**Self-steering twin-hull survey boat**

**Who and why**
- Reservoir survey teams and technical colleges map depth and sludge. Crewed boats are slow to launch and cannot reach the shallows.
- Owners mend it themselves with hand tools. Three boats a year.

**Work**
- 3 hours at an average draw of 190 W.
- Survey at 1 m/s; 2 m/s for the way home.
- Turn within its own length.
- Carry 10 kg of extra instruments.
- Telemetry over 500 m of open water.

**Size and handling**
- At most 2.1 m long and 1.0 m wide, to fit a van.
- At most 45 kg without the extra instruments.
- Any lifting point takes 200 N; any aerial takes a 40 N side knock at its top.
- One person can exchange the energy store on site without tools.

**Water and weather**
- Survey in 0.3 m of water and float in 0.15 m, fully laden.
- Waves of 100 mm, crest to trough.
- Run aground at survey speed without damage, and come home under its own power.
- Stay afloat if holed.
- Electronics protected to IP65.
- Sun may heat the upper parts 30 K above the temperature at which they were assembled.

**Must fit**
- Satellite antenna: 160 mm across, 5/8-11 UNC thread, TNC lead.
- 50/200 kHz echo sounder: transducer 90 mm across and 50 mm high, and a 5-inch display unit with NMEA 0183 output.
- Antenna and transducer stand on one vertical within 10 mm, also after the boat has been opened and closed.

**Safety**
- A hand-struck stop, reachable from astern, cuts the drive while logging continues.
- Fingers and weed are kept from moving blades.

# The design

**What the water asks**

I start with weight. My working mass is 34 kg, but glass sheathing, harness and fittings could bring it to about 41 kg, so I check flotation there and add the 10 kg of instruments. Each hull is 200 mm wide on a 1.66 m waterline. At 90 mm draft the pair displaces 2 × 1.66 × 0.20 × 0.09 × 0.64 (fullness) = 0.038 m³, or 38 kg. The waterplane is about 0.54 m², so each further 5.4 kg sinks the boat 10 mm. At 51 kg it draws about 113 mm, or 119 mm under the 6 mm keel strips.

Hulls 150 mm wide would slip along more easily, but need a third more depth for the same weight. They would also be too narrow for a battery tray, which is 155 mm over its ears. The hull centres are 690 mm apart, giving 890 mm of beam. The tunnel roof lies 100 mm above the design waterline and 77 mm above the laden one, so a 50 mm crest passes under it.

**Panels, not moulds**

A moulded glass hull needs a plug and moulds, which three boats a year never repay. I use plywood cut flat by laser: 4 mm for sides, bottoms and tunnel roof, 6 mm for frames and 9 mm for the transom. The 6 mm deck is routed, because it has housings underneath. This limits the hull to shapes that bend one way. The tightest side radius is 2,316 mm, where a 4 mm skin strains 2/2,316 = 0.09 %. Every panel is sealed in epoxy, and the closed hull is sheathed in glass and painted. Stems and bridge beam are sawn cedar; the keel strips are steamed oak, and the strap rails on the deck sawn oak.

The cabin has leaning walls, round corners and a raised hatch rim, which flat panels do badly. It is 3 mm ASA, vacuum-formed over one male tool. ASA grows more than plywood: 30 K moves each side about 1.1 mm. A rigid joint would fight that, so the flange lies on a 3 mm polyurethane bed with a 5 mm seam round it.

**One hatch for two hulls**

A 12.8 V, 30 Ah pack lies in each hull: 2 × 12.8 × 30 = 768 Wh, or 4.0 h at 190 W. A hatch over each pack would mean two more seals in the deck. Instead I cut the inner hull sides down to the tunnel roof for 521 mm, so both packs leave by the cabin hatch. The opening is 524 mm wide and the equipment tray 260 mm, which leaves a 132 mm lane on each side for a 115 mm pack. The price is that the two wells share their air space, and water above the tunnel roof reaches both. Bulkheads close off the end bays, which hold 13 litres of foam.

The hatch carries the antenna pole directly over the transducer. A 12 mm pin in a 12.4 mm hole brings it back to the same place; the second hole is a slot, because the roof grows. Four latches with thumb screws pull on two aluminium keepers bolted to the hatch's plywood core, so the plastic lid carries no latch load.

**Pushing and turning**

One propeller with a rudder turns poorly at low speed. Two propellers run against each other give at most 52 N × 0.69 m = 36 N m with no way on, so I leave the rudder out.

Each 90 mm propeller, less its 45 mm hub, sweeps 0.0048 m². In a duct, 52 N at standstill ideally needs 52^1.5 / √(4 × 1,000 × 0.0048) = 86 W. With 60 % efficiency assumed that is 143 W, or 0.46 N m at 3,000 rpm; the motor is rated at 0.5 and peaks at 0.8. The 70 mm pitch gives 3.5 m/s at that speed. At 2 m/s I expect roughly 43 % of the standing thrust, 45 N from the pair, against a drag I put at 35 N. The thrust doesn't yet allow for the guard rings, which cover a quarter of each duct's passage, so 2 m/s isn't shown: losing 22 % would use up the margin. Their loss must be worked out before the trial, and rings or propeller changed if it is more.

A dry motor needs a shaft seal, and seals leak. I let the water in: potted stator, coated magnets, and a stainless shaft in PPS bushes that hardly swell. Duct, nose and propellers are printed in nylon powder, since their vanes and guard rings would need elaborate moulds. The motor base is turned aluminium.

**Shallow water and stones**

Each pod hangs on a 25 × 1.5 mm stainless tube in two acetal clamps, with 150 mm of travel and a pin hole every 25 mm. Lowered, its duct reaches 235 mm below the design waterline. Fully raised, it clears the keel strip by 11 mm, but the blade tips then stand 16 mm out of the water. One hole lower they are covered by 9 mm.

A rigid mount would send every stone's blow into the transom. I hang the clamps on a tilting aluminium plate, held against reverse thrust by one nylon M5 screw 92 mm below the pivot. Astern, 52 N × 306 mm = 16 N m puts 173 N on it, or 12 MPa. I expect it to shear at 41 to 71 N m, wet to dry, which is at most 195 N at the lip of a lowered duct. The tube then carries 195 × 287 mm = 56 N m, or 91 MPa; it yields near 205. One hole below the top the lever is shorter and the same screw lets through up to 298 N. The tube then sees only 48 N m, but the inserts in the duct see half as much again. Fully raised, with the boat level, the keel strips touch first. After a grounding the pod falls back and drives ahead, but not astern until a new nylon screw is in. A spring catch would reset itself, but its setting would drift with wear and grit.

**Aerials and lifting points**

The mast tube is 18 × 1.5 mm and lifts the telemetry aerial 1.19 m above the water. A 40 N knock at the aerial's top, 971 mm beyond the socket's mouth, gives 131 MPa in 6061-T6, which yields near 276. The bow bar, 16 × 2 mm and 640 mm long, sees 116 MPa with 200 N at its middle. Two bought handles serve the stern.

**Leads**

Each 10 mm motor lead rises inside its strut and hangs in a slack loop, so that it follows height and tilt. It plugs into the transom, and a conduit takes its tail to the cabin. Aerial leads plug into the cabin's aft wall. The transducer's lead passes a split gland with its plug on. The stop button breaks the contactor's coil; the logger is fed from ahead of the contactor.

**Building and mending**

Inner sides and frames go onto the tunnel roof, then bottoms, outer sides, foam and pack trays, then the deck and its strap rails. The hull is sheathed and painted before its outside fittings go on. The cabin is built up and bedded, pods are assembled on the bench and hung, the wired tray is lowered in, and the packs follow by their lanes. A pack comes out after four thumb screws, the antenna plug, two straps and its own plug.

**Check against the brief**

- Size: met, 1.88 × 0.89 m with pods lowered, of 2.1 × 1.0 m.
- Mass: 34 kg estimated, perhaps 41; to be weighed.
- Extra 10 kg: met by calculation, for about 18 mm more draft. All of it behind the cabin would trim the boat some 3°, and could stand in a hand's way to the stop button from astern. So a pair of oak strap rails is glued to the deck over each hull ahead of the cabin, and another behind it. Each pair carries an instrument under two 25 mm straps, which come with the boat but aren't in the model, and between the hulls only the mast stands on the aft deck. Half the load belongs at each end and half on each side: one kilogram moved to the other end or the other hull tilts the boat by 0.6 to 0.7°.
- Endurance: met on capacity, 4.0 h for 3 h.
- Speeds, turning and radio range: to be tested.
- Depth: met on the heavy estimate, 258 mm with pods lowered and about 120 mm afloat with them raised; a degree of trim by the stern adds some 16 mm at the pods, which still fits both limits.
- Waves: met at rest with the boat level, with 27 mm to spare; trim and pitching to be tested.
- Grounding: missed to the letter, since each hard grounding costs a nylon screw in every pod that strikes. The strut holds by calculation and the boat still drives ahead; the screw's shear strength, the duct and its inserts need a trial. Before release I ask the buyer: may a hard grounding cost up to two nylon screws, or is a spring catch wanted in spite of its drift?
- Lifting and aerial loads: met for bar, mast and pole tubes, the last with 40 N × 108 mm = 4.3 N m, or 7.5 MPa; handles, printed sockets and the panels behind them to be tested.
- Staying afloat: to be tested by swamping.
- IP65: to be tested. The gasket is squeezed 40 % as drawn, and roof and hatch will give some of that back.
- Heat: met at the cabin's joint by calculation; 1.1 mm across a 3 mm bed is 37 % shear, and about 1.4 mm at the aft corners 47 %, which an elastic sealant bears.
- Antenna over transducer: not yet shown for a degree of tilt, trim and lean together. They share one axis, and on its 50 mm pole the antenna stands 506 mm above the transducer, so a degree shifts it 506 × tan 1° = 8.8 mm. The locating pin's play adds 0.2 mm and the roof's growth in the sun 0.7 mm, which makes 9.7 mm. A 500 mm pole would see more sky, but a degree would shift its antenna 17 mm. From the short one the mast hides a strip under 4° wide, up to some 47° above the horizon. Only 0.3 mm is left for the pole's squareness and for setting cabin and transducer in line, and none at the dome's top, 50 mm higher. So these, trim and lean are to be measured, and corrected with ballast or shims under the pole's foot.
- Exchange of packs: met; a pack weighs 3.5 kg, and only thumb screws, plugs and straps hold it in.
- Stop: met as drawn; the button is 430 mm ahead of the transom, and the logger keeps its feed.
- Antenna and echo sounder: met, drawn with the sizes, thread and outputs asked for.
- Mending: screws and nuts need only hand tools; changing a pressed bush with them is to be tried.
- Fingers: met as drawn. Two 3 mm rings ahead of the blades and two behind leave gaps of (23.5 - 2 × 3) / 3 = 5.8 mm, and the blades turn about 14 mm away from them; for gaps up to 6 mm ISO 13857 asks 10 mm, and above that 20 mm. Printing may scatter by more than the 0.2 mm left, so every gap must refuse a 6 mm gauge, or the rings be thickened. A single ring at each end would leave 10.3 mm, which keeps out a 12 mm test finger but may let a slim fingertip in. The second ring costs some thrust that I haven't counted, so the trial at 2 m/s must be run with all the rings in place.
- Weed: to be tested, since fine strands can still pass the 5.8 mm gaps and longer weed may mat over them.

One weakness remains. The transom drains are centred only 3 mm above the design waterline, so at that draft the lower edge of each hole is under water, fully laden the whole hole is, and the boat relies on their plugs. Before release they must move to the aft frame and drain into the wells, as the bow bays do. 
Ashore, with its pods raised, the boat would rock on the 200 mm flat of two narrow strips, so it comes with a cradle: two planks of 900 × 100 × 50 mm, padded on top, with cleats beside the strips and two battens that hold them 806 mm apart. They lie under the fore and aft frames, where the strips are equally high, 16 mm above their flat. Transducer and raised pods then hang 45 mm clear of the ground. The cradle stays on land and isn't in the model, which still has the nylon screws.

design.py (build123d, millimetres) builds the pieces and their assembly, and ends with product, the parts list, where each made piece names the folder of its shop programs. Its other words: bodies: what moves as one, the first standing still; joins: how the copies of a body hold; joints: a tree, each at 0 in the pose drawn; after: joints that move first; holds_by: the pair that keeps a setting, or hand, or load; lifts_off: kept on by its weight, or free to be pulled out; stops: copies that meet at the end of a range; springs: their two ends; cables: drawn only; order: each copy with the way it comes from, and how far; show: about six seconds of the product at work; comes_out: pulls right out; yearly: how many are made in a year; spec: the ratings, loads, sizes and flows of such a product; drives: what moves each axis; tools: tool points with their payload; balances: it walks, flies, swims or balances. Part 1 of 5:

FILE: design.py
"""Autonomous survey catamaran: plywood hulls, a formed cabin and two ducted pods on height slides.

x points to port, y aft and z up. The pods are lowered, and their ducts touch z = 0.
"""

import functools
import math

from build123d import *


def sin(angle):
    return math.sin(math.radians(angle))


def cos(angle):
    return math.cos(math.radians(angle))


def tan(angle):
    return math.tan(math.radians(angle))


UP, DOWN = (Align.CENTER, Align.CENTER, Align.MIN), (Align.CENTER, Align.CENTER, Align.MAX)
SIDES = (1, -1)  # port, starboard
CLEAR = {3: 3.4, 4: 4.5, 5: 5.5, 6: 6.6}  # clearance holes, ISO 273
PITCH = {3: 0.5, 4: 0.7, 5: 0.8, 6: 1}
LEAD_IN, GLUE_GAP = 0.5, 0.1

# Each panel is sealed in epoxy on both faces and all edges before it is glued in. The closed hull is sheathed outside in 200 g/m2 glass
# and epoxy, doubled over bottoms and chines, and then painted; the sheathing is 0.3 thick and is not drawn
BOW, STERN = -850, 850
KEEL, DRAFT = 145, 90
WATER = KEEL + DRAFT
DECK, TUNNEL = WATER + 145, WATER + 100  # top of the deck, underside of the tunnel roof
HULL_X, HULL_W = 345, 200  # centre line and width of a hull
STEM_W, STEM_RAKE = 14, 17
ENTRY, ENTRY_FLAT = 14, 100  # half angle of a bow, and its straight length
RUN_Y, RUN, RUN_R = 150, 5.5, 7000  # the sides close in toward the transom
FLAT_Y, FLAT_L = 70, 200  # flat middle of a bottom
FOREFOOT, FOREFOOT_R = 9.5, 3300  # rocker forward
BUTTOCK, BUTTOCK_R = 9, 2500  # rocker aft
SKIN, PANEL, TRANSOM_T = 4, 6, 9
HOUSING, HOUSING_PLAY = 2, 0.2  # rebates and grooves under the deck
FORE_FRAME_Y, AFT_FRAME_Y = -356, 450  # forward faces
FRAME_TENON, ROOF_TENON = 40, 60
ROOF_TENON_Y = (-500, 660)
MORTISE_PLAY = 0.6  # along the boat, where the skin slants
WELL_Y = (-140, 380)  # here the inner sides end at the tunnel roof, so that the packs pass
STEM_DEPTH = 90
BRIDGE_Y, BRIDGE_RAKE = -695, 30
BEAM_W, BEAM_REBATE = 55, 15
DECK_CORNER_R = 4
FORE_FOAM_Y, AFT_FOAM_Y, FOAM_PLAY, FOAM_BILGE = -536, 536, 1.5, 30  # free ends of the blocks, and the water's way under them
STRIP_W, STRIP_T, STRIP_END = 20, 6, 60  # ashore the boat stands on its keel strips, with the chines clear
BREATHER_D, BREATHER_Y = 6, (-600, 700)  # the end bays breathe through the bridge to the cabin's vent, high above the water
DECK_UNDER, FLOOR = DECK - PANEL, TUNNEL + SKIN
SIDE_TOP = DECK_UNDER + HOUSING
TRANSOM_Y = STERN - TRANSOM_T
VOID_Z = (FLOOR + DECK_UNDER) / 2  # half way between tunnel roof and deck
ROOF_FRONT_Y = BRIDGE_Y + BEAM_W - BEAM_REBATE
ENTRY_R = ((HULL_W - STEM_W) / 2 - ENTRY_FLAT * sin(ENTRY)) / (1 - cos(ENTRY))
SHOULDER = ENTRY_FLAT * cos(ENTRY) + ENTRY_R * sin(ENTRY)  # from the stem, square to it, to the full width
STEM_PLANE = Plane((0, BOW, DECK), x_dir=(1, 0, 0), z_dir=(0, -sin(STEM_RAKE), cos(STEM_RAKE)))

# Bow bar, stern handles and drains
BAR_D, BAR_WALL, BAR_Y, BAR_Z = 16, 2, -785, DECK - 33
BAR_SOCKET_D, BAR_SOCKET_L, BAR_SOCKET_T, BAR_EAR, BAR_EAR_W = 21, 14, 4, 16, 12
BAR_FLOOR = 5  # from the hull's skin to the bar's end
WOOD_PILOT, WOOD_PILOT_L = 2.8, 22
# Extra instruments are strapped to pairs of rails over the hulls, ahead of the cabin and behind it, where a raised pod's strut can't reach them as it tilts
RAIL_X, RAIL_Y, RAIL_L, RAIL_W, RAIL_H, RAIL_SLOT_Y, RAIL_SLOT_L, RAIL_SLOT_H = 50, (-390, 560), 180, 20, 14, 55, 30, 5
HANDLE_X, HANDLE_SPAN, HANDLE_L, HANDLE_W, HANDLE_H, HANDLE_GRIP, HANDLE_SEAT = 74, 117, 137, 26, 41, 12, 9
# Sides and bottoms have no hole under water. With the bows lifted, a stern bay drains through the transom, and a bow bay through
# its bulkhead into the pack's well, which is sponged out by the hatch. Each socket is bedded in sealant and screwed to a doubler
DRAIN_D, DRAIN_Z, BOW_DRAIN_Z = 16, WATER + 3, KEEL + 35
DRAIN_SCREW_X, DRAIN_SCREW_L, DRAIN_PILOT, DRAIN_PILOT_L, DRAIN_DOUBLER_W, DRAIN_DOUBLER_H, DRAIN_DOUBLER_T = 18, 19, 2.5, 10, 60, 26, 12  # the pilots are blind
LEAK_X, LEAK_Y, LEAK_W, LEAK_L, LEAK_H = 263, 150, 20, 32, 10  # a sensor at the lowest point of each well

CABIN_W, CABIN_H, CABIN_NOSE_Y, CABIN_AFT_Y, CABIN_VEE = 816, 139, -305, 402, 20
SIDE_LEAN, FRONT_LEAN, AFT_LEAN = 12, 23, 15
CABIN_CORNER_R, CABIN_EDGE_R, CABIN_ROOT_R = 16, 8, 5
CABIN_WALL, CABIN_FLANGE = 3, 18  # the flange lies flush with the deck
# In 30 K the cabin grows 1.1 a side more than the plywood: 36 % of shear in its elastic bed, and 22 % of the seam round it
CABIN_BED, CABIN_SEAM, BED_FROM, LEDGE_FROM, LEDGE_LAP, SPACER_D, SPACER_TOP_D = PANEL - CABIN_WALL, 5, 4, 2, 15, 10, 8.4
SEAM_TO = CABIN_FLANGE + CABIN_SEAM
LEDGE_TO = SEAM_TO + LEDGE_LAP
RIM_W, RIM_L, RIM_H, RIM_R, RIM_DRAFT, RIM_EDGE_R = 602, 351, 10, 18, 8, 5
OPENING_W, OPENING_L, OPENING_R = 524, 306, 20
ROOF_BEAM_Y, ROOF_BEAM_T, ROOF_BEAM_H, ROOF_BEAM_END, ROOF_BEAM_FLAT = 184, 10, 50, 30, 400  # they keep the rim up against the seal
BEAM_TAPE = 2  # elastic, so that the roof can grow over its beams
PANEL_Z = DECK + 72  # height of the switches in the aft wall
STOP_X, SWITCH_X, VENT_X, SWITCH_HOLE, VENT_D, VENT_HOLE = -60, 60, -125, 22.3, 16, 16.2
SMA_D, SMA_PITCH, SMA_L = 6.35, 25.4 / 36, 7  # 1/4-36 UNS
# Sealed sockets in the aft wall: x, hole, thread, pitch, flange, its thickness, lengths outside and inside
WALL_SOCKETS = {"charge": (125, 29.5, 29, 1.5, 36, 3, 14, 20),
                "gnss": (190, 11.5, 11.11, 25.4 / 28, 17, 2.5, 11, 14),  # TNC, 7/16-28 UNEF
                "aerial": (-190, 6.5, SMA_D, SMA_PITCH, 11, 2, SMA_L, 11)}
WALL_NUTS = {"charge": (34, 6), "gnss": (14, 3), "aerial": (8, 2)}  # flats, height
WALL_PLUGS = {"charge": (35, 18), "gnss": (14.5, 30), "aerial": (9, 16)}  # across, length; the charging socket has a cap
# Behind the wall, two plates take three fittings each and key them, so that none hangs on its nut's friction
KEY_PLATE_X, KEY_PLATE_W, KEY_PLATE_H, KEY_PLATE_T, KEY_PLATE_R = 125, 182, 50, 2, 5
WALL_FLATS, FLAT_PLAY = {"charge": 27.2, "gnss": 10.1, "aerial": 5.9}, 0.1  # over the flat of a socket's neck, and its play in the D-hole
STOP_NOTCH, STOP_NOTCH_OVER = 3.2, 24.1  # key notch of a 22 mm unit, IEC 60947-5-1
PEG_D, PEG_X, PEG_PLAY = 5, 18, 0.2  # the main switch's two locating pegs
NOTCH_X, KEYED_WALL = STOP_NOTCH_OVER - (SWITCH_HOLE + STOP_NOTCH) / 2, CABIN_WALL + KEY_PLATE_T
ROOF = DECK + CABIN_H

# Hatch
HATCH_Y, LID_W, LID_L, LID_R, LID_EDGE_R, LID_DRAFT = 110, 626, 376, 20, 6, 5
LID_WALL, LID_GAP = 2.6, 4.5
LID_BED, LID_BED_W, LID_BED_INSET, PACKER_BORE = 2, 12, 2, 80  # the lid only covers its core, and can grow on an elastic bead
CORE_W, CORE_L, CORE_T, CORE_R, CORE_WINDOW_X, CORE_WINDOW_W, CORE_WINDOW_L = 604, 354, 9, 16, 150, 130, 260
RIB_Y, RIB_T, RIB_L, RIB_H, RIB_END, RIB_FLAT = 144, 9, 500, 48, 28, 240  # they keep the long edges down on the seal
RIB_TENON, RIB_TENON_X, RIB_LEAD = 40, (-200, 0, 200), 10
SEAL_W, SEAL_L, SEAL_BAND, SEAL_T, SEAL_SQUEEZE = 586, 336, 10, 12, 4.8  # 40 % as drawn; under its 200 N hatch and roof give, and leave 25 to 34 %
# The ribs find the opening within 5, and the pins' points catch from there; the starboard pin has a slot, as the roof grows in the sun
LOCATOR_X, LOCATOR_D, LOCATOR_L, LOCATOR_POINT, LOCATOR_TIP, LOCATOR_SPIGOT, LOCATOR_HOLE, LOCATOR_SLOT = 274, 12, 30, 15, 1.5, 8, 12.4, 16
LATCH_X, LATCH_PITCH, LATCH_R, LATCH_TIP_R, LATCH_ARM, LATCH_H = 329, 200, 10, 5, 36, 10
LIFT_D, LIFT_WIRE, LIFT_COILS, LIFT_FREE, LIFT_FITTED, LIFT_POCKET = 7.6, 0.6, 4, 14, 6, 8.5  # a spring lifts the latch as its screw is slackened
KEEPER_L, KEEPER_T, KEEPER_GAP, KEEPER_EDGE_X, KEEPER_NOTCH, KEEPER_R = 300, LID_BED, 1, 333, 28, 3
KEEPER_BREAK = 0.3  # a hand meets the ledge: both its edges are broken by so much
KEEPER_WEB_X, KEEPER_TONGUE_X, KEEPER_STUD_X, KEEPER_STUD_Y, KEEPER_STUD_L = 305, 240, 248, (-128, 0, 128), 20  # it rises inside the skirt and is bolted to the core
LATCH_BAR_T, LATCH_BAR_H, LATCH_BAR_TENON, LATCH_BAR_PLAY = 10, 22, 10, 1.5  # it takes two latch screws, and hooks into the roof beams
LATCH_SCREW_L, LATCH_THREAD_L, LATCH_DRILL_L = 25, 14, 17  # blind M5
PLATE_T = 8  # aluminium backing plates
NUT_BOSS_D, NUT_BOSS_H, NUT_THREAD_L, NUT_DRILL_D, NUT_DRILL_L = 28, 15, 9, 4.2, 11.5  # blind M5 behind a handle
CORE_Z = ROOF + RIM_H + SEAL_T - SEAL_SQUEEZE
LID_Z, LID_TOP = ROOF + LID_GAP, CORE_Z + CORE_T + LID_BED + LID_WALL
LATCH_RELIEF = KEEPER_GAP + KEEPER_T
KEEPER_Z = ROOF + KEEPER_GAP
KEEPER_H = CORE_Z + CORE_T + KEEPER_T - KEEPER_Z
LATCH_SPOTS = [(s * LATCH_X, HATCH_Y + k * LATCH_PITCH / 2) for s in SIDES for k in (-1, 1)]

# GNSS pole
FOOT_D, FOOT_H, FOOT_RIM, FOOT_NECK_D, FOOT_FLARE_R = 150, 48, 4, 30, 220
FOOT_PCD, FOOT_SEAT, FOOT_COUNTERBORE, FOOT_FLOOR = 110, 6, 11, 12
# The pole is so short that a degree of tilt leaves the antenna within 10 of the transducer's vertical
POLE_D, POLE_WALL, POLE_L, POLE_GAP = 22, 2, 50, 0.3  # the gap takes the tube's scatter, and is filled with epoxy
ADAPTER_D, ADAPTER_H, ADAPTER_SPIGOT = 30, 44, 30
WAIST_D, WAIST_Z, WAIST_W = 25, 24, 4
STUD_D, STUD_PITCH, STUD_L, STUD_RELIEF_D, STUD_RELIEF = 15.875, 25.4 / 11, 20, 12.6, 4  # 5/8-11 UNC survey stud
ANTENNA_D, ANTENNA_BASE_H, ANTENNA_DOME_H, TNC_X, TNC_L = 160, 16, 34, 30, 34
POLE_Z = LID_TOP + FOOT_FLOOR
ANTENNA_Z = POLE_Z + POLE_L + ADAPTER_H

# Radio mast: it bears 45 N at its head. Before the boat is carried its lead is unplugged at the cabin, and it is lifted out with the lead
MAST_X, MAST_Y, MAST_RAKE, MAST_D, MAST_WALL, MAST_L = -215, 579, 10, 18, 1.5, 985
PAD, PAD_R, PAD_HOLES, PAD_GASKET, PAD_SQUEEZE = 58, 6, 42, 2, 0.3  # bolted square under the mast and above the transducer
SOCKET_D, SOCKET_H, SOCKET_BASE, SOCKET_FLOOR, SOCKET_SCREW_Z, SOCKET_BOSS, SOCKET_BLEND, SOCKET_WEEP = 30, 86, 8, 28, 54, 20, 6, 3
SOCKET_BOSS_D, SOCKET_SILL, SOCKET_WINDOW_W, SOCKET_WINDOW_H = 14, 12, 11, 14  # the lead's plug passes the window under the mast
HEAD_D, HEAD_H, HEAD_EDGE, HEAD_BORE_L, HEAD_SCREW_Z, MAST_PLAY = 38, 50, 2, 34, 28, 0.6
STUB_D, STUB_H = 22, 28
STUB_THREAD, STUB_PITCH, STUB_STUD = 12, 1, HEAD_H - HEAD_BORE_L  # the SMA end stands out under the stud, and its plug passes the thread's core of 11
PAD_SEAT = PAD_GASKET - PAD_SQUEEZE

# Camera
CAMERA_Y, CAMERA_W, CAMERA_DEPTH, CAMERA_H, LENS_D, LENS_Z = -212, 40, 36, 64, 14, 46
POST_D, POST_H, POST_BASE_D, POST_BASE_H = 15, 24, 22, 3
POST_THREAD, POST_PITCH, POST_UPPER, POST_LOWER, POST_BORE, POST_RELIEF_D, POST_RELIEF = 12, 1, 12, 20, 8, 10.5, 2  # the camera's plug passes the bore
CAMERA_DOUBLER_D, CAMERA_DOUBLER_AFT = 70, 15

# Height slide of a pod
TRAVEL, HOLE_PITCH = 150, 25
OVERRUN = 1.5  # collar and foot stop the strut so far beyond its end holes, so that the pin enters these freely
STRUT_D, STRUT_WALL, STRUT_BORE = 25, 1.5, 25.1  # ground tube, h9
BRACKET_W, BRACKET_H, BRACKET_R, BRACKET_HOLES = 100, 80, 8, (80, 60)
WINDOW_W, WINDOW_H = 54, 50
# Kick-up mount: the clamps stand on a plate that hangs between the bracket's upper lugs. Thrust ahead presses it on the bracket, and one nylon screw
# in a lower lug holds it against thrust astern, 16 N m. Aground, that screw shears at 41 to 70 N m, wet to dry, when the strut has 55 of the 126 N m
# at which it yields; the pod swings aft over the ground, falls back, and still drives ahead
BRACKET_BASE, LUG_L, LUG_H, LUG_R, LUG_LEAD = 6, 18, 15, 3, 1
TILT_W, TILT_T, TILT_PLAY, TILT_SPAN, TILT_RANGE = 69, 12, 0.2, 92, 90  # the span runs from the pivot to the shear screw
TILT_WINDOW_W, TILT_WINDOW_H, TILT_WINDOW_AT, TILT_NOTCH_H = 36, 52, 5, 20
PIVOT_D, PIVOT_L, PIVOT_THREAD, PIVOT_THREAD_L, PIVOT_HOLE, PIVOT_TAP_L, PIVOT_DRILL_L = 8, 16, 6, 11, 8.6, 13, 17  # ISO 7379; the play in the lugs lets the plate seat on the bracket and swing freely
SHEAR_D, SHEAR_L, SHEAR_HOLE = 5, 40, 5.2
CLAMP_T, CLAMP_PITCH, CLAMP_REACH, CLAMP_W, CLAMP_R = 24, 34, 37, 45, 4
CLAMP_BASE_W, CLAMP_BASE_T, CLAMP_SCREW_X, CLAMP_NECK = 68, 12, 28, 37
CLAMP_SHOULDER, CLAMP_EAR_W, CLAMP_EAR_L, CLAMP_KNOB_Y, CLAMP_SLIT = 11, 28, 38, 28, 3
STRUT_PIN_HOLE, KNOB_HOLE = 6.2, 8
# An index plunger sets the height. It enters the outboard wall only, so it can't pinch the lead, and finds no hole if the pod points astern
PIN_THREAD, PIN_PITCH, PIN_THREAD_L, PIN_D, PIN_PULL, PIN_GAP = 12, 1.5, 20, 6, 6, 0.7
COLLAR_D, COLLAR_H, COLLAR_LIP, COLLAR_EDGE, COLLAR_MOUTH, COLLAR_MOUTH_EDGE, COLLAR_HOLE, COLLAR_SCREW_Z = 37, 10.5, 3, 1, 21, 1.5, 4.2, 4.5
SHOE_W, SHOE_H, SHOE_T, SHOE_FLOOR, SHOE_TAIL, SHOE_R, SHOE_BOLT_Z, SHOE_MOUTH = 36, 20.5, 10, 2.5, 86, 5, 11.5, 21
SHOE_SCREWS = [(x, y) for x in (-11, 11) for y in (50, 78)]

# Pod, along its axis from the face of the motor base
PROP_D, PROP_PITCH, PROP_BLADES, PROP_AT = 90, 70, 3, 21
BLADE_SECTIONS = ((16, 22, 4), (27, 31, 3), (37, 38, 2.2), (46, 40, 1.8))  # radius, chord, thickness
HUB_D, HUB_FRONT, HUB_WALL, HUB_MOUTH, HUB_PCD = 45, 3, 5, 12, 24
DUCT_D, DUCT_BORE, DUCT_L, DUCT_TAIL_D, DUCT_PCD, DUCT_PAD = 112, 92, 50, 98, 102, 3
LIP_L, LIP_SEAT, VANES, VANE_T, VANE_L = 10, 6, 6, 3, 9
GUARD_T = 3  # two rings ahead of the blades and two behind; their gaps stay under 6, too narrow for a fingertip to reach the blades
GUARD_GAP = ((DUCT_BORE - HUB_D) / 2 - 2 * GUARD_T) / 3
GUARD_R = [HUB_D / 2 + k * (GUARD_GAP + GUARD_T) - GUARD_T / 2 for k in (1, 2)]
TAIL_AT, TAIL_L, TAIL_STRUTS, TAIL_STRUT_L, TAIL_HOLLOW_D, TAIL_HOLLOW_L = 41, 46, 3, 9, 32, 10
NOSE_L, NOSE_BARREL, NOSE_SEAT, NOSE_POCKET_D, NOSE_POCKET_L, NOSE_SLOT, NOSE_FLUSH = 48, 14, 13, 15, 6, 12.6, 8
NOSE_FLUTE_AT = 30  # ahead of this the motor screws' counterbores are open flutes, so that their walls end 2.6 thick
BASE_D, BASE_T, BASE_PCD, BASE_STEP_D, BASE_STEP, BASE_TUBE_D, BASE_TUBE_L = 36, 8, 28, 16, 2, 12, 26
LEAD_R, LEAD_D, LEAD_NOTCH, LEAD_OFFSET = 14.5, 10, 12, 2  # the motor's lead, 3 x 2.5 mm2 in a polyurethane jacket
BEND = 3.3  # radius of a cable's bends, in diameters
STATOR_D, STATOR_L, ROTOR_D, ROTOR_BORE, ROTOR_WALL = 32, 22, 40, 33, 6
BUSH_BORE, BUSH_D, BUSH_L, BUSH_FLANGE, BUSH_T = 6, 8, 8, 12, 1  # sold oversize for an H7 seat, drawn as pressed in
SHAFT_D, SHAFT_HEAD_D, SHAFT_HEAD_T, SHAFT_FLATS, SHAFT_FLATS_H, SHAFT_END_D, SHAFT_END_L, END_FLOAT = 5.94, 12, 3, 8, 2, 4, 13, 0.2
PRINT_PLAY, INSERT_L, INSERT_HOLE_L, M3_COUNTERBORE = 0.4, 6, 8, 6.5
POD_Z, STRUT_AT = DUCT_D / 2, -BASE_T - BEND * LEAD_D
CLAMP_SEAT, PIVOT_AT, LUG_X = BRACKET_BASE + TILT_T, BRACKET_BASE + TILT_T / 2, TILT_W / 2 + TILT_PLAY
STRUT_Y = STERN + CLAMP_SEAT + CLAMP_REACH
POD_Y = STRUT_Y - STRUT_AT
SHOE_Z = DUCT_D + DUCT_PAD
LOW_CLAMP_Z = SHOE_Z + SHOE_H + TRAVEL + OVERRUN + CLAMP_T / 2
TOP_CLAMP_Z = LOW_CLAMP_Z + CLAMP_PITCH
BRACKET_Z = LOW_CLAMP_Z + CLAMP_PITCH / 2
COLLAR_Z = TOP_CLAMP_Z + CLAMP_T / 2 + OVERRUN
STRUT_Z = SHOE_Z + SHOE_FLOOR
STRUT_L = COLLAR_Z + COLLAR_H - STRUT_Z
ROTOR_AT = BASE_TUBE_L + BUSH_T + END_FLOAT
SHAFT_AT = -BASE_T - BUSH_T - END_FLOAT

# A pod plugs into the transom; from the socket a conduit guides its tail to the cabin
MOTOR_LEAD_X, CONDUIT_D, CONDUIT_WALL, CONDUIT_AHEAD = 175, 25, 1.5, 10
INLET_D, INLET_PITCH, INLET_FRONT, INLET_REAR, INLET_FLANGE, INLET_T, INLET_SCREW_X, INLET_EAR = 21, 1.5, 12, 14, 32, 4, 19, 10
INLET_PILOT, INLET_DOUBLER_W, MOTOR_PLUG_D, MOTOR_PLUG_L = 2, 56, 27, 56
CONDUIT_HOLE, CONDUIT_L = CONDUIT_D + HOUSING_PLAY, STERN - AFT_FRAME_Y + CONDUIT_AHEAD

# Sonar, on the axis of the antenna
SONAR_D, SONAR_H, SONAR_Z, SONAR_SPIGOT, SONAR_SCREW_Z, SONAR_FLANGE_T = 90, 50, KEEL + 5, 26, 13, 3
SONAR_DOUBLER_W, SONAR_DOUBLER_L = 100, 212  # from bearer to bearer
GLAND_D, GLAND_PITCH, GLAND_H, GLAND_THREAD = 20, 1.5, 26, 10  # a split gland: the transducer's 14 mm plug passes its hole
SONAR_TUBE_L = TUNNEL - PAD_SEAT - SONAR_Z - SONAR_H

# Packs and their trays
PACK_W, PACK_L, PACK_H, PACK_X, PACK_Y = 115, 255, 80, 335, -110  # so far forward they balance the pods and their mounts, and the boat floats within a degree of level
PACK_PLUGS = {"plus": (12, 75), "minus": (-12, 75)}
PACK_LOOP_L, PACK_LOOP_W, PACK_LOOP_H, PACK_LOOP_T = 100, 25, 12, 2
SHEET, BEND_R = 1.5, 1.5
CRADLE_H, CRADLE_SIDE, CRADLE_END, CRADLE_EAR, CRADLE_EAR_L, CRADLE_SCREW_X = 28, 120, 90, 20, 26, 68
SLEEPER_Y, SLEEPER_L, SLEEPER_W, SLEEPER_H, SLEEPER_PILOT = 84, 164, 30, 20, 2.5
STRAP_Y, STRAP_W, STRAP_T = 40, 25, 1.5
CRADLE_Z = KEEL + SKIN + SLEEPER_H
# A pack comes out by the hatch with only its plug and two straps undone: out of its tray, aft along the well, up over the bearers,
# and up the lane beside the equipment tray, which no unit and no lead enters
PACK_LIFT, PACK_SHIFT, PACK_OVER, LANE_W = 32, 10, 10, 132

# Equipment tray
BEARER_L, BEARER_W, BEARER_H, BEARER_PILOT = 480, 30, 18, 6
MOUNT_X, MOUNT_Y, MOUNT_D, MOUNT_H, MOUNT_STUD, MOUNT_PLATE = 120, 122, 15, 15, 10, 1.5
TRAY_W, TRAY_L, TRAY_FLANGE, TRAY_R, TRAY_MOUTH, TRAY_GROMMET = OPENING_W - 2 * LANE_W, 290, 14, 6, 35, 28
CLINCH_HOLE, STANDOFF_HOLE, STANDOFF_L, EAR, EAR_T = 5.4, 4.2, 10, 12, 3
TRAY_Z = FLOOR + BEARER_H + MOUNT_H
TRAY_TOP = TRAY_Z + SHEET
MOUNT_SPOTS = [(s * MOUNT_X, k * MOUNT_Y) for s in SIDES for k in (-1, 1)]
FINDER_SHIFT = 25  # to starboard; its sonar plug stays over the gland
# Units on the tray: places from its middle, size of the case, and terminals from the middle of the case
UNITS = {
    "Fuse holder": ([(116, 74), (-116, 74)], (24, 52, 20), {"in": (0, 17), "out": (0, -17)}),
    "Current sensor": ([(54, 50)], (56, 26, 18), {"in": (19, 0), "out": (-19, 0), "signal": (0, -5)}),
    "Contactor": ([(0, 92)], (46, 46, 40), {"in": (13, 8), "out": (-13, 8), "coil": (0, -14), "tap": (13, -6)}),
    "Fuse block": ([(-48, 50)], (76, 30, 20), {"starboard": (-30, 0), "in": (-15, 0), "port": (30, 0)}),
    "Board fuse": ([(60, 0)], (16, 40, 18), {"in": (0, 12), "out": (0, -12)}),
    "Terminal strip": ([(0, 130)], (90, 22, 20), {k: (15 * (k - 2.5), 0) for k in range(6)}),
    "Speed controller": ([(82, 108), (-82, 108)], (34, 60, 14), {"plus": (-9, -22), "minus": (9, -22), "signal": (0, -6), "motor": (0, 21)}),
    "Converter": ([(98, -62)], (60, 44, 22), {"in": (15, 12), "out": (-15, 12)}),
    "Fish finder": ([(-FINDER_SHIFT, -66)], (156, 44, 8), {}),
    "Autopilot": ([(-5, -118)], (82, 44, 16), {"board": (-32, 12), "radio": (-32, -12), "modem": (-12, 12), "gnss": (32, -12), "logger": (32, 12), "port leak": (12, -12), "starboard leak": (-12, -12)}),
    "Logger": ([(75, -118)], (70, 36, 16), {"autopilot": (-24, 9), "sounder": (0, 9), "power": (22, 9), "camera": (6, -9)}),
    "Modem": ([(-65, -118)], (30, 48, 14), {"data": (0, -15), "aerial": (0, 15)}),
    "Radio receiver": ([(-97, -118)], (26, 40, 12), {"data": (0, -12)}),
}
SCREWED = {"Fuse holder": (0, 1), "Current sensor": (1, 0), "Contactor": (1, 0), "Fuse block": (1, 0), "Board fuse": (0, 1), "Terminal strip": (1, 0),
           "Converter": (0, 1), "Fish finder": (1, 0)}  # way of the two ears
PLUG_H, PLUG, PLUGS = 8, (11, 6), {"motor": (18, 9), "camera": (6, 4)}  # the two that pass the conduit and the camera's post
FINDER_W, FINDER_DEPTH, FINDER_H, FINDER_Z = 150, 44, 100, 14
FINDER_PLUGS = {"sonar": (FINDER_SHIFT, 60), "power": (60, 42), "data": (60, 68)}  # on its back: across, up
BOARD_AT, BOARD_W, BOARD_L, BOARD_T, BOARD_R, BOARD_HOLES, BOARD_HOLE = (-76, -5), 100, 70, 1.6, 3, (90, 60), 3.2
BOARD_PLUGS = {"supply": (-28, 27), "stop": (-11, 27), "coil": (3, 27), "sensor": (20, 27), "autopilot": (18, -27),
               "port": (40, 12), "starboard": (-41, 6), "converter": (40, -1), "logger": (40, -14)}
GNSS_AT, GNSS_W, GNSS_HOLES, GNSS_PLUGS = (102, 2), 44, 36, {"data": (-14, 0), "aerial": (13, 0)}
BOARD_Z = TRAY_Z + STANDOFF_L


def grid(width, length):
    return [(x * width / 2, y * length / 2) for x in (-1, 1) for y in (-1, 1)]


def ring(diameter, count, start=0):
    return [(diameter / 2 * cos(start + 360 * k / count), diameter / 2 * sin(start + 360 * k / count)) for k in range(count)]


def facing(point, way, across=None):
    """A place whose z axis points that way."""
    return Plane(point, x_dir=across, z_dir=way).location


def ears(name):
    """The two screw holes of a unit, from its middle."""
    (w, l, _), (u, v) = UNITS[name][1], SCREWED[name]
    return [(s * u * (w + EAR) / 2, s * v * (l + EAR) / 2) for s in SIDES]


PAD_SCREWS = grid(PAD_HOLES, PAD_HOLES)
FOOT_SCREWS = ring(FOOT_PCD, 4, 45)
BASE_SCREWS, DUCT_SCREWS, HUB_SCREWS = ring(BASE_PCD, 3, 30), ring(DUCT_PCD, 3, 30), ring(HUB_PCD, 3, 30)
CRADLE_SCREWS = grid(2 * CRADLE_SCREW_X, 2 * SLEEPER_Y)
UNIT_SCREWS = [(x + u, y + v) for name in SCREWED for x, y in UNITS[name][0] for u, v in ears(name)]
STANDOFF_SPOTS = [(x + u, y + v) for (x, y), holes in ((BOARD_AT, BOARD_HOLES), (GNSS_AT, (GNSS_HOLES, GNSS_HOLES))) for u, v in grid(*holes)]
HANDLE_SCREWS = [s * HANDLE_X + k * HANDLE_SPAN / 2 for s in SIDES for k in (-1, 1)]
INLET_SCREWS = [s * MOTOR_LEAD_X + k * INLET_SCREW_X for s in SIDES for k in (-1, 1)]
DRAIN_SCREWS = [s * HULL_X + k * DRAIN_SCREW_X for s in SIDES for k in (-1, 1)]
STRUT_PIN_HOLES = [TOP_CLAMP_Z - STRUT_Z - k * HOLE_PITCH for k in range(TRAVEL // HOLE_PITCH + 1)]


# ---------------------------------------------------------------- Lines of a hull, about its own centre line


def half_width(y, z, inset=0):
    """Half the width of a hull, inset from its skin."""
    v = (y - BOW) * cos(STEM_RAKE) + (z - DECK) * sin(STEM_RAKE)
    if v < SHOULDER - (ENTRY_R - inset) * sin(ENTRY):
        return STEM_W / 2 + v * tan(ENTRY) - inset / cos(ENTRY)
    if v < SHOULDER:
        return HULL_W / 2 - ENTRY_R + math.sqrt((ENTRY_R - inset) ** 2 - (SHOULDER - v) ** 2)
    bent = min(max(y - RUN_Y, 0), (RUN_R - inset) * sin(RUN))
    return HULL_W / 2 - RUN_R + math.sqrt((RUN_R - inset) ** 2 - bent**2) - max(y - RUN_Y - bent, 0) * tan(RUN)


def bottom_z(y, inset=0):
    """Height of the bottom, inset from its skin."""
    angle, radius = (FOREFOOT, FOREFOOT_R) if y < FLAT_Y else (BUTTOCK, BUTTOCK_R)
    run = max(abs(y - FLAT_Y) - FLAT_L / 2, 0)
    bent = min(run, (radius - inset) * sin(angle))
    return KEEL + radius - math.sqrt((radius - inset) ** 2 - bent**2) + (run - bent) * tan(angle)


def behind_stem(v, z):
    """The y that lies v behind the stem at height z."""
    return BOW + (v - (z - DECK) * sin(STEM_RAKE)) / cos(STEM_RAKE)


def skin_normal(y, z):
    """The outward normal of a hull's skin on its +x side."""
    v = (y - BOW) * cos(STEM_RAKE) + (z - DECK) * sin(STEM_RAKE)
    if v > SHOULDER:
        angle = min(RUN, math.degrees(math.asin(max(y - RUN_Y, 0) / RUN_R)))
        return Vector(cos(angle), sin(angle), 0)
    angle = min(ENTRY, math.degrees(math.asin((SHOULDER - v) / ENTRY_R)))
    return Vector(cos(angle), -sin(angle) * cos(STEM_RAKE), -sin(angle) * sin(STEM_RAKE))


def on_skin(y, z):
    """A point on that skin, and its normal."""
    return Vector(half_width(y, z), y, z), skin_normal(y, z)


def waterplane(z, inset=0):
    """The outline of a hull at height z."""
    stem, entry, shoulder = (behind_stem(v, z) for v in (0, SHOULDER - (ENTRY_R - inset) * sin(ENTRY), SHOULDER))
    run = RUN_Y + (RUN_R - inset) * sin(RUN)
    a, b, c, d, e, f, g, h = ((half_width(y, z, inset), y) for y in (stem, entry, (entry + shoulder) / 2, shoulder, RUN_Y, (RUN_Y + run) / 2, run, STERN))
    with BuildSketch() as plan:
        with BuildLine():
            Polyline((0, stem), a, b)
            ThreePointArc(b, c, d)
            Line(d, e)
            ThreePointArc(e, f, g)
            Polyline(g, h, (0, STERN), (0, stem))
        make_face()
        mirror(about=Plane.YZ)
    return plan.sketch


@functools.cache
def profile():
    """A hull from the side, from its bottom to the top of its sides; it runs out at both ends."""
    fore, aft, first, last = FLAT_Y - FLAT_L / 2, FLAT_Y + FLAT_L / 2, BOW - PANEL, STERN
    a, b, c, d, e, f = ((y, bottom_z(y)) for y in (first, fore - FOREFOOT_R * sin(FOREFOOT), fore, aft, aft + BUTTOCK_R * sin(BUTTOCK), last))
    with BuildSketch() as side:
        with BuildLine():
            RadiusArc(b, c, -FOREFOOT_R)
            Line(c, d)
            RadiusArc(d, e, -BUTTOCK_R)
            Polyline(e, f, (last, SIDE_TOP), (first, SIDE_TOP), a, b)
        make_face()
    return side.sketch


def hull_room(side_view, from_stem=SKIN * sin(ENTRY)):
    """The room inside the side skins, within an outline seen from the side."""
    half, entry, run = HULL_W / 2 - SKIN, ENTRY_R - SKIN, RUN_R - SKIN
    stem = (STEM_W / 2 + from_stem * tan(ENTRY) - SKIN / cos(ENTRY), from_stem)
    bow_arc = (half - entry * (1 - cos(ENTRY)), SHOULDER - entry * sin(ENTRY))
    run_arc = (half - run * (1 - cos(RUN)), RUN_Y + run * sin(RUN))
    length = STERN - BOW
    with BuildPart() as room:
        with BuildSketch(STEM_PLANE):  # the bow's lines run parallel to the stem
            with BuildLine():
                Polyline((0, from_stem), stem, bow_arc)
                RadiusArc(bow_arc, (half, SHOULDER), -entry)
                Polyline((half, SHOULDER), (half, length), (0, length), (0, from_stem))
            make_face()
            mirror(about=Plane.YZ)
        extrude(amount=length / 2, both=True)
        with BuildSketch():
            with BuildLine():
                RadiusArc((half, RUN_Y), run_arc, -run)
                Polyline(run_arc, (half_width(STERN, DECK, SKIN), STERN), (0, STERN), (0, -length), (half, -length), (half, RUN_Y))
            make_face()
            mirror(about=Plane.YZ)
        extrude(amount=DECK, mode=Mode.INTERSECT)
        with BuildSketch(Plane.YZ):
            add(side_view)
        extrude(amount=HULL_W, both=True, mode=Mode.INTERSECT)
    return room.part


def span(y0, y1, z0, z1):
    """A rectangle between two stations and two heights."""
    return Face(Wire.make_polygon([(min(y0, y1), z0), (max(y0, y1), z0), (max(y0, y1), z1), (min(y0, y1), z1)]))


FRAMES = {"fore": (FORE_FRAME_Y, PANEL), "aft": (AFT_FRAME_Y, PANEL), "transom": (TRANSOM_Y, TRANSOM_T)}
BAR_SEAT, SKIN_NORMAL = on_skin(BAR_Y, BAR_Z)
BAR_SCREWS = [BAR_SEAT + STEM_PLANE.z_dir * k * BAR_EAR for k in (-1, 1)]
BAR_L = 2 * (HULL_X - BAR_SEAT.X - BAR_FLOOR)
INNER_HOLES = [(p, SKIN_NORMAL, CLEAR[4]) for p in BAR_SCREWS] + [(*on_skin(y, VOID_Z), BREATHER_D) for y in BREATHER_Y]
LEDGE_Y = CABIN_NOSE_Y - LEDGE_TO / cos(CABIN_VEE) + (HULL_X - HULL_W / 2) * tan(CABIN_VEE) - MORTISE_PLAY  # where the cabin's ledge meets an inner side


# ---------------------------------------------------------------- Hull pieces


@functools.cache
def side_face(inner):
    """The inside face of a side skin on the +x side of a hull."""
    with BuildSketch() as outline:
        add(profile())
        if inner:
            add(span(FORE_FRAME_Y, AFT_FRAME_Y, DECK_UNDER, DECK), mode=Mode.SUBTRACT)
            add(span(LEDGE_Y, AFT_FRAME_Y, DECK_UNDER - SKIN, DECK), mode=Mode.SUBTRACT)
            add(span(WELL_Y[0] - MORTISE_PLAY, WELL_Y[1] + MORTISE_PLAY, TUNNEL, DECK), mode=Mode.SUBTRACT)
            for y, t in FRAMES.values():  # halvings for the cross beams
                add(span(y - MORTISE_PLAY, y + t + MORTISE_PLAY, FLOOR, DECK), mode=Mode.SUBTRACT)
            for y in ROOF_TENON_Y:
                reach = ROOF_TENON / 2 + MORTISE_PLAY
                add(span(y - reach, y + reach, TUNNEL, FLOOR + HOUSING_PLAY), mode=Mode.SUBTRACT)
    room = hull_room(outline.sketch)
    return Shell([f for f in room.faces() if f.center().X > 0 and f.normal_at().X > 0.9])


def side_skin(inner, hand):
    with BuildPart() as skin:
        add(Solid.thicken(side_face(inner), SKIN))
        for p, way, d in INNER_HOLES if inner else ():
            with Locations(facing(p, way)):
                Hole(d / 2, 2 * SKIN)
        if hand < 0:
            mirror(about=Plane.YZ, mode=Mode.REPLACE)
    return skin.part


def make_port_outer_side():
    return side_skin(False, 1)


def make_starboard_outer_side():
    return side_skin(False, -1)


def make_port_inner_side():
    return side_skin(True, -1)


def make_starboard_inner_side():
    return side_skin(True, 1)


@functools.cache
def bottom_face():
    """The outside face of a bottom, with the mortises of the frames."""
    with BuildPart() as room:
        add(hull_room(profile(), STEM_DEPTH))
        for y, t in (FRAMES["fore"], FRAMES["aft"]):
            with Locations((0, y + t / 2, 0)):
                Box(FRAME_TENON + HOUSING_PLAY, t + 2 * MORTISE_PLAY, DECK, align=UP, mode=Mode.SUBTRACT)
    return Shell([f for f in room.faces() if f.normal_at().Z < -0.9])


def make_bottom():
    with BuildPart() as bottom:
        add(Solid.thicken(bottom_face(), -SKIN))
    return bottom.part


STRIP_ARCS = [(-1, FOREFOOT, FOREFOOT_R + STRIP_T / 2), (1, BUTTOCK, BUTTOCK_R + STRIP_T / 2)]


def strip_end(way, angle, radius):
    """The keel strip's centre line, as y and z: the end of the flat, of the arc and of the strip."""
    flat = Vector(FLAT_Y + way * FLAT_L / 2, KEEL - STRIP_T / 2)
    bent = flat + Vector(way * sin(angle), 1 - cos(angle)) * radius
    return [(p.X, p.Y) for p in (flat, bent, bent + Vector(way * cos(angle), sin(angle)) * STRIP_END)]


def make_keel_strip():
    fore, aft = (strip_end(*arc) for arc in STRIP_ARCS)
    with BuildPart() as strip:
        with BuildLine(Plane.YZ):
            Line(fore[2], fore[1])
            RadiusArc(fore[1], fore[0], -STRIP_ARCS[0][2])
            Line(fore[0], aft[0])
            RadiusArc(aft[0], aft[1], -STRIP_ARCS[1][2])
            Line(aft[1], aft[2])
        with BuildSketch(Plane((0, *fore[2]), x_dir=(1, 0, 0), z_dir=(0, cos(FOREFOOT), -sin(FOREFOOT)))):
            Rectangle(STRIP_W, STRIP_T)
        sweep()
    return strip.part


STEM_SECTION = [(s * (STEM_W / 2 + v * tan(ENTRY) - SKIN / cos(ENTRY)), v) for s, v in
                ((1, SKIN * sin(ENTRY)), (1, STEM_DEPTH), (-1, STEM_DEPTH), (-1, SKIN * sin(ENTRY)))]
STEM_HEAD = -PANEL / cos(STEM_RAKE)
STEM_HEEL = -(DECK - bottom_z(BOW)) * cos(FOREFOOT) / cos(STEM_RAKE + FOREFOOT)
STEM_PILOTS = [(STEM_PLANE.to_local_coords(Vector(s * p.X, p.Y, p.Z)), Vector(s * cos(ENTRY), -sin(ENTRY), 0)) for s in SIDES for p in BAR_SCREWS]


def stem(pilots):
    with BuildPart() as post:
        with BuildSketch():
            Polygon(*STEM_SECTION, align=None)
        extrude(amount=-DECK)
        split(bisect_by=Plane((0, 0, STEM_HEAD), z_dir=(0, sin(STEM_RAKE), cos(STEM_RAKE))), keep=Keep.BOTTOM)
        split(bisect_by=Plane((0, 0, STEM_HEEL), z_dir=(0, sin(STEM_RAKE + FOREFOOT), cos(STEM_RAKE + FOREFOOT))), keep=Keep.TOP)
        with Locations(*[facing(p - way * SKIN, way) for p, way in pilots]):
            Hole(WOOD_PILOT / 2, WOOD_PILOT_L)
    return post.part


def make_port_stem():
    return stem(STEM_PILOTS[2:])


def make_starboard_stem():
    return stem(STEM_PILOTS[:2])


def frame_outline(name):
    """Two bulkheads and the cross beam between them, cut to the tighter of the frame's two faces."""
    front, t = FRAMES[name]
    y = front if front < 0 else front + t
    low = bottom_z(y, SKIN)
    foot, waist, top = (half_width(y, z, SKIN) for z in (low, FLOOR, SIDE_TOP))
    with BuildSketch() as outline:
        Polygon((0, FLOOR), (HULL_X - waist, FLOOR), (HULL_X - foot, low), (HULL_X + foot, low), (HULL_X + top, SIDE_TOP), (0, SIDE_TOP), align=None)
        if name != "transom":
            with Locations((HULL_X, low)):
                Rectangle(FRAME_TENON, 2 * (low - bottom_z(y)))
        mirror(about=Plane.YZ)
    return outline.sketch


def make_fore_frame():
    with BuildPart() as frame:
        extrude(frame_outline("fore"), PANEL, dir=(0, 0, 1))
        with Locations((0, VOID_Z)):
            Hole(BREATHER_D / 2)
        with Locations(*[(s * HULL_X, BOW_DRAIN_Z) for s in SIDES]):
            Hole(DRAIN_D / 2 + HOUSING_PLAY)
        with Locations(*[(x, BOW_DRAIN_Z) for x in DRAIN_SCREWS]):
            Hole(DRAIN_PILOT / 2)
    return frame.part


def make_aft_frame():
    with BuildPart() as frame:
        extrude(frame_outline("aft"), PANEL, dir=(0, 0, 1))
        with Locations((0, VOID_Z)):
            Hole(BREATHER_D / 2)
        with Locations(*[(s * MOTOR_LEAD_X, VOID_Z) for s in SIDES]):
            Hole(CONDUIT_HOLE / 2)
    return frame.part


BRACKET_BOLTS = grid(*BRACKET_HOLES)
TRANSOM_HOLES = [(s * HULL_X + x, BRACKET_Z + z, CLEAR[6]) for s in SIDES for x, z in BRACKET_BOLTS] + [(x, VOID_Z, CLEAR[5]) for x in HANDLE_SCREWS]
TRANSOM_HOLES += [(x, VOID_Z, INLET_PILOT) for x in INLET_SCREWS] + [(x, DRAIN_Z, DRAIN_PILOT) for x in DRAIN_SCREWS]


def make_transom():
    with BuildPart() as transom:
        with BuildSketch():
            add(frame_outline("transom"))
            with Locations(*[(s * MOTOR_LEAD_X, VOID_Z) for s in SIDES]):
                Circle(CONDUIT_HOLE / 2, mode=Mode.SUBTRACT)
            with Locations(*[(s * HULL_X, DRAIN_Z) for s in SIDES]):
                Circle(DRAIN_D / 2 + HOUSING_PLAY, mode=Mode.SUBTRACT)
        extrude(amount=TRANSOM_T, dir=(0, 0, 1))
        for x, z, d in TRANSOM_HOLES:
            with Locations((x, z, TRANSOM_T)):
                Hole(d / 2)
    return transom.part


def make_inlet_doubler():
    """It takes the screws of a pod's socket."""
    with BuildPart() as doubler:
        Box(INLET_DOUBLER_W, DECK_UNDER - FLOOR - 2 * HOUSING_PLAY, TRANSOM_T, align=UP)
        Hole(CONDUIT_HOLE / 2)
        with Locations(*[(s * INLET_SCREW_X, 0) for s in SIDES]):
            Hole(INLET_PILOT / 2)
    return doubler.part


def make_drain_doubler():
    """It backs a drain's socket, whose screws end in it."""
    with BuildPart() as doubler:
        Box(DRAIN_DOUBLER_W, DRAIN_DOUBLER_H, DRAIN_DOUBLER_T, align=UP)
        Hole(DRAIN_D / 2 + HOUSING_PLAY)
        with Locations(*[(s * DRAIN_SCREW_X, 0, DRAIN_DOUBLER_T) for s in SIDES]):
            Hole(DRAIN_PILOT / 2, DRAIN_PILOT_L)
    return doubler.part


def make_conduit():
    return tube(CONDUIT_D, CONDUIT_WALL, CONDUIT_L)


def make_tunnel_roof():
    hulls = [(s * HULL_X, 0) for s in SIDES]
    with BuildSketch() as tenons:
        for y0, y1 in [WELL_Y] + [(y - ROOF_TENON / 2, y + ROOF_TENON / 2) for y in ROOF_TENON_Y]:
            add(span(-HULL_X, HULL_X, y0, y1))
        with Locations(*hulls):
            add(waterplane(FLOOR, SKIN), mode=Mode.SUBTRACT)
    with BuildPart() as roof:
        with BuildSketch():
            add(span(-HULL_X, HULL_X, ROOF_FRONT_Y, STERN))
            with Locations(*hulls):
                add(waterplane(FLOOR), mode=Mode.SUBTRACT)
            add(tenons.sketch)
            with Locations((0, HATCH_Y)):  # for the transducer
                Circle(GLAND_D / 2 + LEAD_IN, mode=Mode.SUBTRACT)
                with Locations(*PAD_SCREWS):
                    Circle(CLEAR[5] / 2, mode=Mode.SUBTRACT)
        extrude(amount=SKIN, dir=(0, 0, 1))
    return roof.part


BEAM_DEPTH = DECK_UNDER - TUNNEL
BEAM_SECTION = [(0, 0), (BEAM_DEPTH * tan(BRIDGE_RAKE), -BEAM_DEPTH), (BEAM_W - BEAM_REBATE, -BEAM_DEPTH),
                (BEAM_W - BEAM_REBATE, SKIN - BEAM_DEPTH), (BEAM_W, SKIN - BEAM_DEPTH), (BEAM_W, 0)]
BEAM_MIDDLE = (BRIDGE_Y + BEAM_W / 2, DECK_UNDER - BEAM_DEPTH / 2)
BEAM_NORMAL = skin_normal(*BEAM_MIDDLE)
BEAM_END = HULL_X - half_width(*BEAM_MIDDLE) - (BEAM_NORMAL.Y * BEAM_W - BEAM_NORMAL.Z * BEAM_DEPTH) / (2 * BEAM_NORMAL.X)  # at its top front edge


def make_bridge_beam():
    with BuildPart() as beam:
        with BuildSketch(Plane.YZ):
            Polygon(*BEAM_SECTION, align=None)
        extrude(amount=HULL_X, both=True)
        for s in SIDES:
            split(bisect_by=Plane((s * BEAM_END, 0, 0), z_dir=(s * BEAM_NORMAL.X, -BEAM_NORMAL.Y, -BEAM_NORMAL.Z)), keep=Keep.BOTTOM)
    return beam.part


def cabin_plan(margin):
    """The foot of the cabin on the deck, grown by a margin."""
    half, nose = CABIN_W / 2 + margin, CABIN_NOSE_Y - margin / cos(CABIN_VEE)
    corner = nose + half * tan(CABIN_VEE)
    with BuildSketch() as plan:
        Polygon((0, nose), (half, corner), (half, CABIN_AFT_Y + margin), (-half, CABIN_AFT_Y + margin), (-half, corner), align=None)
        fillet(plan.vertices(), CABIN_CORNER_R + margin)
    return plan.sketch


@functools.cache
def deck_outline():
    with BuildSketch() as outline:
        with Locations(*[(s * HULL_X, 0) for s in SIDES]):
            add(waterplane(SIDE_TOP))
        add(span(-HULL_X, HULL_X, BRIDGE_Y, STERN))
        fillet([v for v in outline.vertices() if abs(v.Y - BRIDGE_Y) < 0.01], DECK_CORNER_R)
    return outline.sketch

@functools.cache
def deck_housings():
    """Rebates and grooves under the deck, for the sides, frames and transom."""
    with BuildSketch() as housings:
        with Locations(*[(s * HULL_X, 0) for s in SIDES]):
            add(waterplane(SIDE_TOP, -HOUSING_PLAY))
            add(waterplane(DECK_UNDER, SKIN + HOUSING_PLAY), mode=Mode.SUBTRACT)
        add(span(-HULL_X, HULL_X, FORE_FRAME_Y, AFT_FRAME_Y), mode=Mode.SUBTRACT)
        for y, t in FRAMES.values():
            add(span(-HULL_X - HULL_W, HULL_X + HULL_W, y - HOUSING_PLAY, y + t + HOUSING_PLAY))
    return housings.sketch


def make_deck():
    with BuildPart() as deck:
        extrude(deck_outline(), PANEL, dir=(0, 0, 1))
        extrude(deck_housings(), HOUSING, dir=(0, 0, 1), mode=Mode.SUBTRACT)
        extrude(cabin_plan(SEAM_TO), PANEL, dir=(0, 0, 1), mode=Mode.SUBTRACT)
        with Locations((MAST_X, MAST_Y, PANEL)), Locations(*PAD_SCREWS):
            Hole(CLEAR[5] / 2)
    return deck.part


def make_cabin_ledge():
    """It is glued under the deck's opening, from side to side, and carries the cabin's bed."""
    with BuildSketch() as room:
        add(span(-HULL_X, HULL_X, FORE_FRAME_Y, AFT_FRAME_Y))
        with Locations(*[(s * HULL_X, 0) for s in SIDES]):
            add(waterplane(DECK_UNDER, SKIN + MORTISE_PLAY))
    with BuildPart() as ledge:
        with BuildSketch():
            add(cabin_plan(LEDGE_TO))
            add(room.sketch, mode=Mode.INTERSECT)
            add(cabin_plan(LEDGE_FROM), mode=Mode.SUBTRACT)
        extrude(amount=SKIN, dir=(0, 0, 1))
    return ledge.part


SPACER_AT = (BED_FROM + CABIN_FLANGE) / 2
SPACER_SPOTS = [(s * x, y) for s in SIDES for x, y in (
    (CABIN_W / 4, CABIN_NOSE_Y - SPACER_AT / cos(CABIN_VEE) + CABIN_W / 4 * tan(CABIN_VEE)), (CABIN_W / 2 + SPACER_AT, HATCH_Y), (CABIN_W / 4, CABIN_AFT_Y + SPACER_AT))]


def make_bed_spacer():
    return turned([(0, 0), (SPACER_D / 2, 0), (SPACER_TOP_D / 2, -CABIN_BED), (0, -CABIN_BED)])


def make_cabin_bed():
    """Polyurethane under the flange and in the seam round it; rubber spacers keep its thickness while it cures."""
    with BuildPart() as bed:
        with BuildSketch():
            add(cabin_plan(SEAM_TO))
            add(cabin_plan(BED_FROM), mode=Mode.SUBTRACT)
        extrude(amount=PANEL, dir=(0, 0, 1))
        with BuildSketch(Plane.XY.offset(CABIN_BED)):
            add(cabin_plan(CABIN_FLANGE))
        extrude(amount=CABIN_WALL, dir=(0, 0, 1), mode=Mode.SUBTRACT)
        with Locations(*SPACER_SPOTS):
            Hole(SPACER_D / 2)
    return bed.part


def foam_block(frame_y, free_y):
    """Plan of a flotation block, and height and slope of its underside at the frame."""
    near, far = (half_width(y, bottom_z(y), SKIN) - FOAM_PLAY for y in (frame_y, free_y))
    low, high = (bottom_z(y, SKIN) + FOAM_BILGE for y in (frame_y, free_y))
    length = free_y - frame_y
    return [(near, 0), (far, length), (-far, length), (-near, 0)], low, math.degrees(math.atan((high - low) / length))


FORE_FOAM, AFT_FOAM = foam_block(FORE_FRAME_Y, FORE_FOAM_Y), foam_block(AFT_FRAME_Y + PANEL, AFT_FOAM_Y)


def foam(plan, low, slope):
    with BuildPart() as block:
        with BuildSketch():
            Polygon(*plan, align=None)
        extrude(amount=DECK_UNDER - FOAM_PLAY, dir=(0, 0, 1))
        split(bisect_by=Plane((0, 0, low), z_dir=(0, -sin(slope), cos(slope))), keep=Keep.TOP)
    return block.part


def make_fore_foam():
    return foam(*FORE_FOAM)


def make_aft_foam():
    return foam(*AFT_FOAM)


def tube(diameter, wall, length, holes=()):
    """A sawn tube; holes are (height, diameter), right through along x."""
    with BuildPart() as part:
        with BuildSketch():
            Circle(diameter / 2)
            Circle(diameter / 2 - wall, mode=Mode.SUBTRACT)
        extrude(amount=length)
        for z, d in holes:
            with Locations(facing((0, 0, z), (1, 0, 0))):
                Hole(d / 2)
    return part.part


def make_bow_bar():
    return tube(BAR_D, BAR_WALL, BAR_L)


def make_strap_rail():
    """Two straps pass under it and round an instrument."""
    with BuildPart() as rail:
        Box(RAIL_W, RAIL_L, RAIL_H, align=UP)
        chamfer(rail.edges().group_by(Axis.Z)[-1], 2)
        with Locations(*[(0, s * RAIL_SLOT_Y) for s in SIDES]):
            Box(RAIL_W, RAIL_SLOT_L, RAIL_SLOT_H, align=UP, mode=Mode.SUBTRACT)
    return rail.part


BAR_SKEW = math.degrees(math.acos(SKIN_NORMAL.X))


def make_bar_socket():
    """The plate lies on the hull's skin; the cup points across the boat."""
    axis = facing((0, 0, 0), (sin(BAR_SKEW), 0, cos(BAR_SKEW)), (cos(BAR_SKEW), 0, -sin(BAR_SKEW)))
    with BuildPart() as socket:
        with Locations(axis):
            Cylinder(BAR_SOCKET_D / 2, 2 * (BAR_FLOOR + BAR_SOCKET_L))
        split(bisect_by=Plane.XY)
        with BuildSketch():
            SlotCenterToCenter(2 * BAR_EAR, BAR_EAR_W, rotation=90)
            Circle(BAR_SOCKET_D / 2 + 1)
        extrude(amount=BAR_SOCKET_T)
        with Locations(axis), Locations((0, 0, BAR_FLOOR)):
            Cylinder((BAR_D + PRINT_PLAY) / 2, BAR_SOCKET_L, align=UP, mode=Mode.SUBTRACT)
        chamfer(socket.edges().filter_by(GeomType.CIRCLE).filter_by(lambda e: e.arc_center.Z > BAR_SOCKET_L), LEAD_IN)
        with Locations(*[(0, s * BAR_EAR, BAR_SOCKET_T) for s in SIDES]):
            CounterSinkHole(CLEAR[4] / 2, 4.1, counter_sink_angle=90)
    return socket.part


# ---------------------------------------------------------------- Cabin and hatch

AFT_WALL_NORMAL = Vector(0, cos(AFT_LEAN), sin(AFT_LEAN))
CABIN_WALLS = [Plane((0, CABIN_AFT_Y, DECK), z_dir=AFT_WALL_NORMAL),
               *[Plane((s * CABIN_W / 2, 0, DECK), z_dir=(s * cos(SIDE_LEAN), 0, sin(SIDE_LEAN))) for s in SIDES],
               *[Plane((0, CABIN_NOSE_Y, DECK), z_dir=(s * sin(CABIN_VEE) * cos(FRONT_LEAN), -cos(CABIN_VEE) * cos(FRONT_LEAN), sin(FRONT_LEAN))) for s in SIDES]]


def on_aft_wall(x):
    return facing((x, CABIN_AFT_Y - (PANEL_Z - DECK) * tan(AFT_LEAN), PANEL_Z), AFT_WALL_NORMAL, (-1, 0, 0))


AFT_WALL_HOLES = [(STOP_X + NOTCH_X, STOP_NOTCH), (STOP_X, SWITCH_HOLE), (SWITCH_X, SWITCH_HOLE), (VENT_X, VENT_HOLE), *(sizes[:2] for sizes in WALL_SOCKETS.values())]
ROOF_HOLES = [(x, y, ROOF, CLEAR[5]) for x, y in LATCH_SPOTS] + [(0, CAMERA_Y, ROOF, POST_THREAD + HOUSING_PLAY), (LOCATOR_X, HATCH_Y, ROOF + RIM_H, LOCATOR_HOLE)]
CEILING = ROOF - CABIN_WALL


def level(part, z):
    """The edges of a part that lie at height z."""
    return part.edges().filter_by(lambda e: abs(e.bounding_box().min.Z - z) < 0.01 and abs(e.bounding_box().max.Z - z) < 0.01)


@functools.cache
def cabin_form(skin, margin):
    """All that lies under the cabin's outside (skin 0) or inside, on a base plate with that margin."""
    foot, top = DECK - skin, ROOF - skin
    with BuildPart() as form:
        with Locations((0, 0, foot)):
            Box(2 * CABIN_W, 2 * CABIN_W, CABIN_H, align=UP)
        for wall in CABIN_WALLS:
            split(bisect_by=wall.offset(-skin), keep=Keep.BOTTOM)
        fillet(form.edges().filter_by(lambda e: e.bounding_box().size.Z > 1), CABIN_CORNER_R - skin)
        fillet(level(form, top), CABIN_EDGE_R - skin)
        with Locations((0, (CABIN_NOSE_Y + CABIN_AFT_Y) / 2, foot)):
            Box(CABIN_W + 2 * margin, CABIN_AFT_Y - CABIN_NOSE_Y + 2 * margin, 2 * PANEL, align=DOWN)
        fillet(form.faces().filter_by(Plane.XY).sort_by(Axis.Z)[1].inner_wires()[0].edges(), CABIN_ROOT_R + skin)
        with BuildSketch(Plane.XY.offset(top)):  # the rim of the hatch
            with Locations((0, HATCH_Y)):
                inset = skin * (1 / cos(RIM_DRAFT) - tan(RIM_DRAFT))
                RectangleRounded(RIM_W - 2 * inset, RIM_L - 2 * inset, RIM_R - inset)
        extrude(amount=RIM_H, taper=RIM_DRAFT)
        fillet(level(form, top + RIM_H), RIM_EDGE_R - skin)
        fillet(form.faces().filter_by(Plane.XY).sort_by(Axis.Z)[-2].inner_wires()[0].edges(), CABIN_WALL + skin)
    return form.part


def hatch_opening():
    with BuildSketch() as opening:
        with Locations((0, HATCH_Y)):
            RectangleRounded(OPENING_W, OPENING_L, OPENING_R)
    return opening.sketch


def locator_slot():
    with BuildSketch() as slot:
        with Locations((-LOCATOR_X, HATCH_Y)):
            SlotOverall(LOCATOR_SLOT, LOCATOR_HOLE)
    return slot.sketch
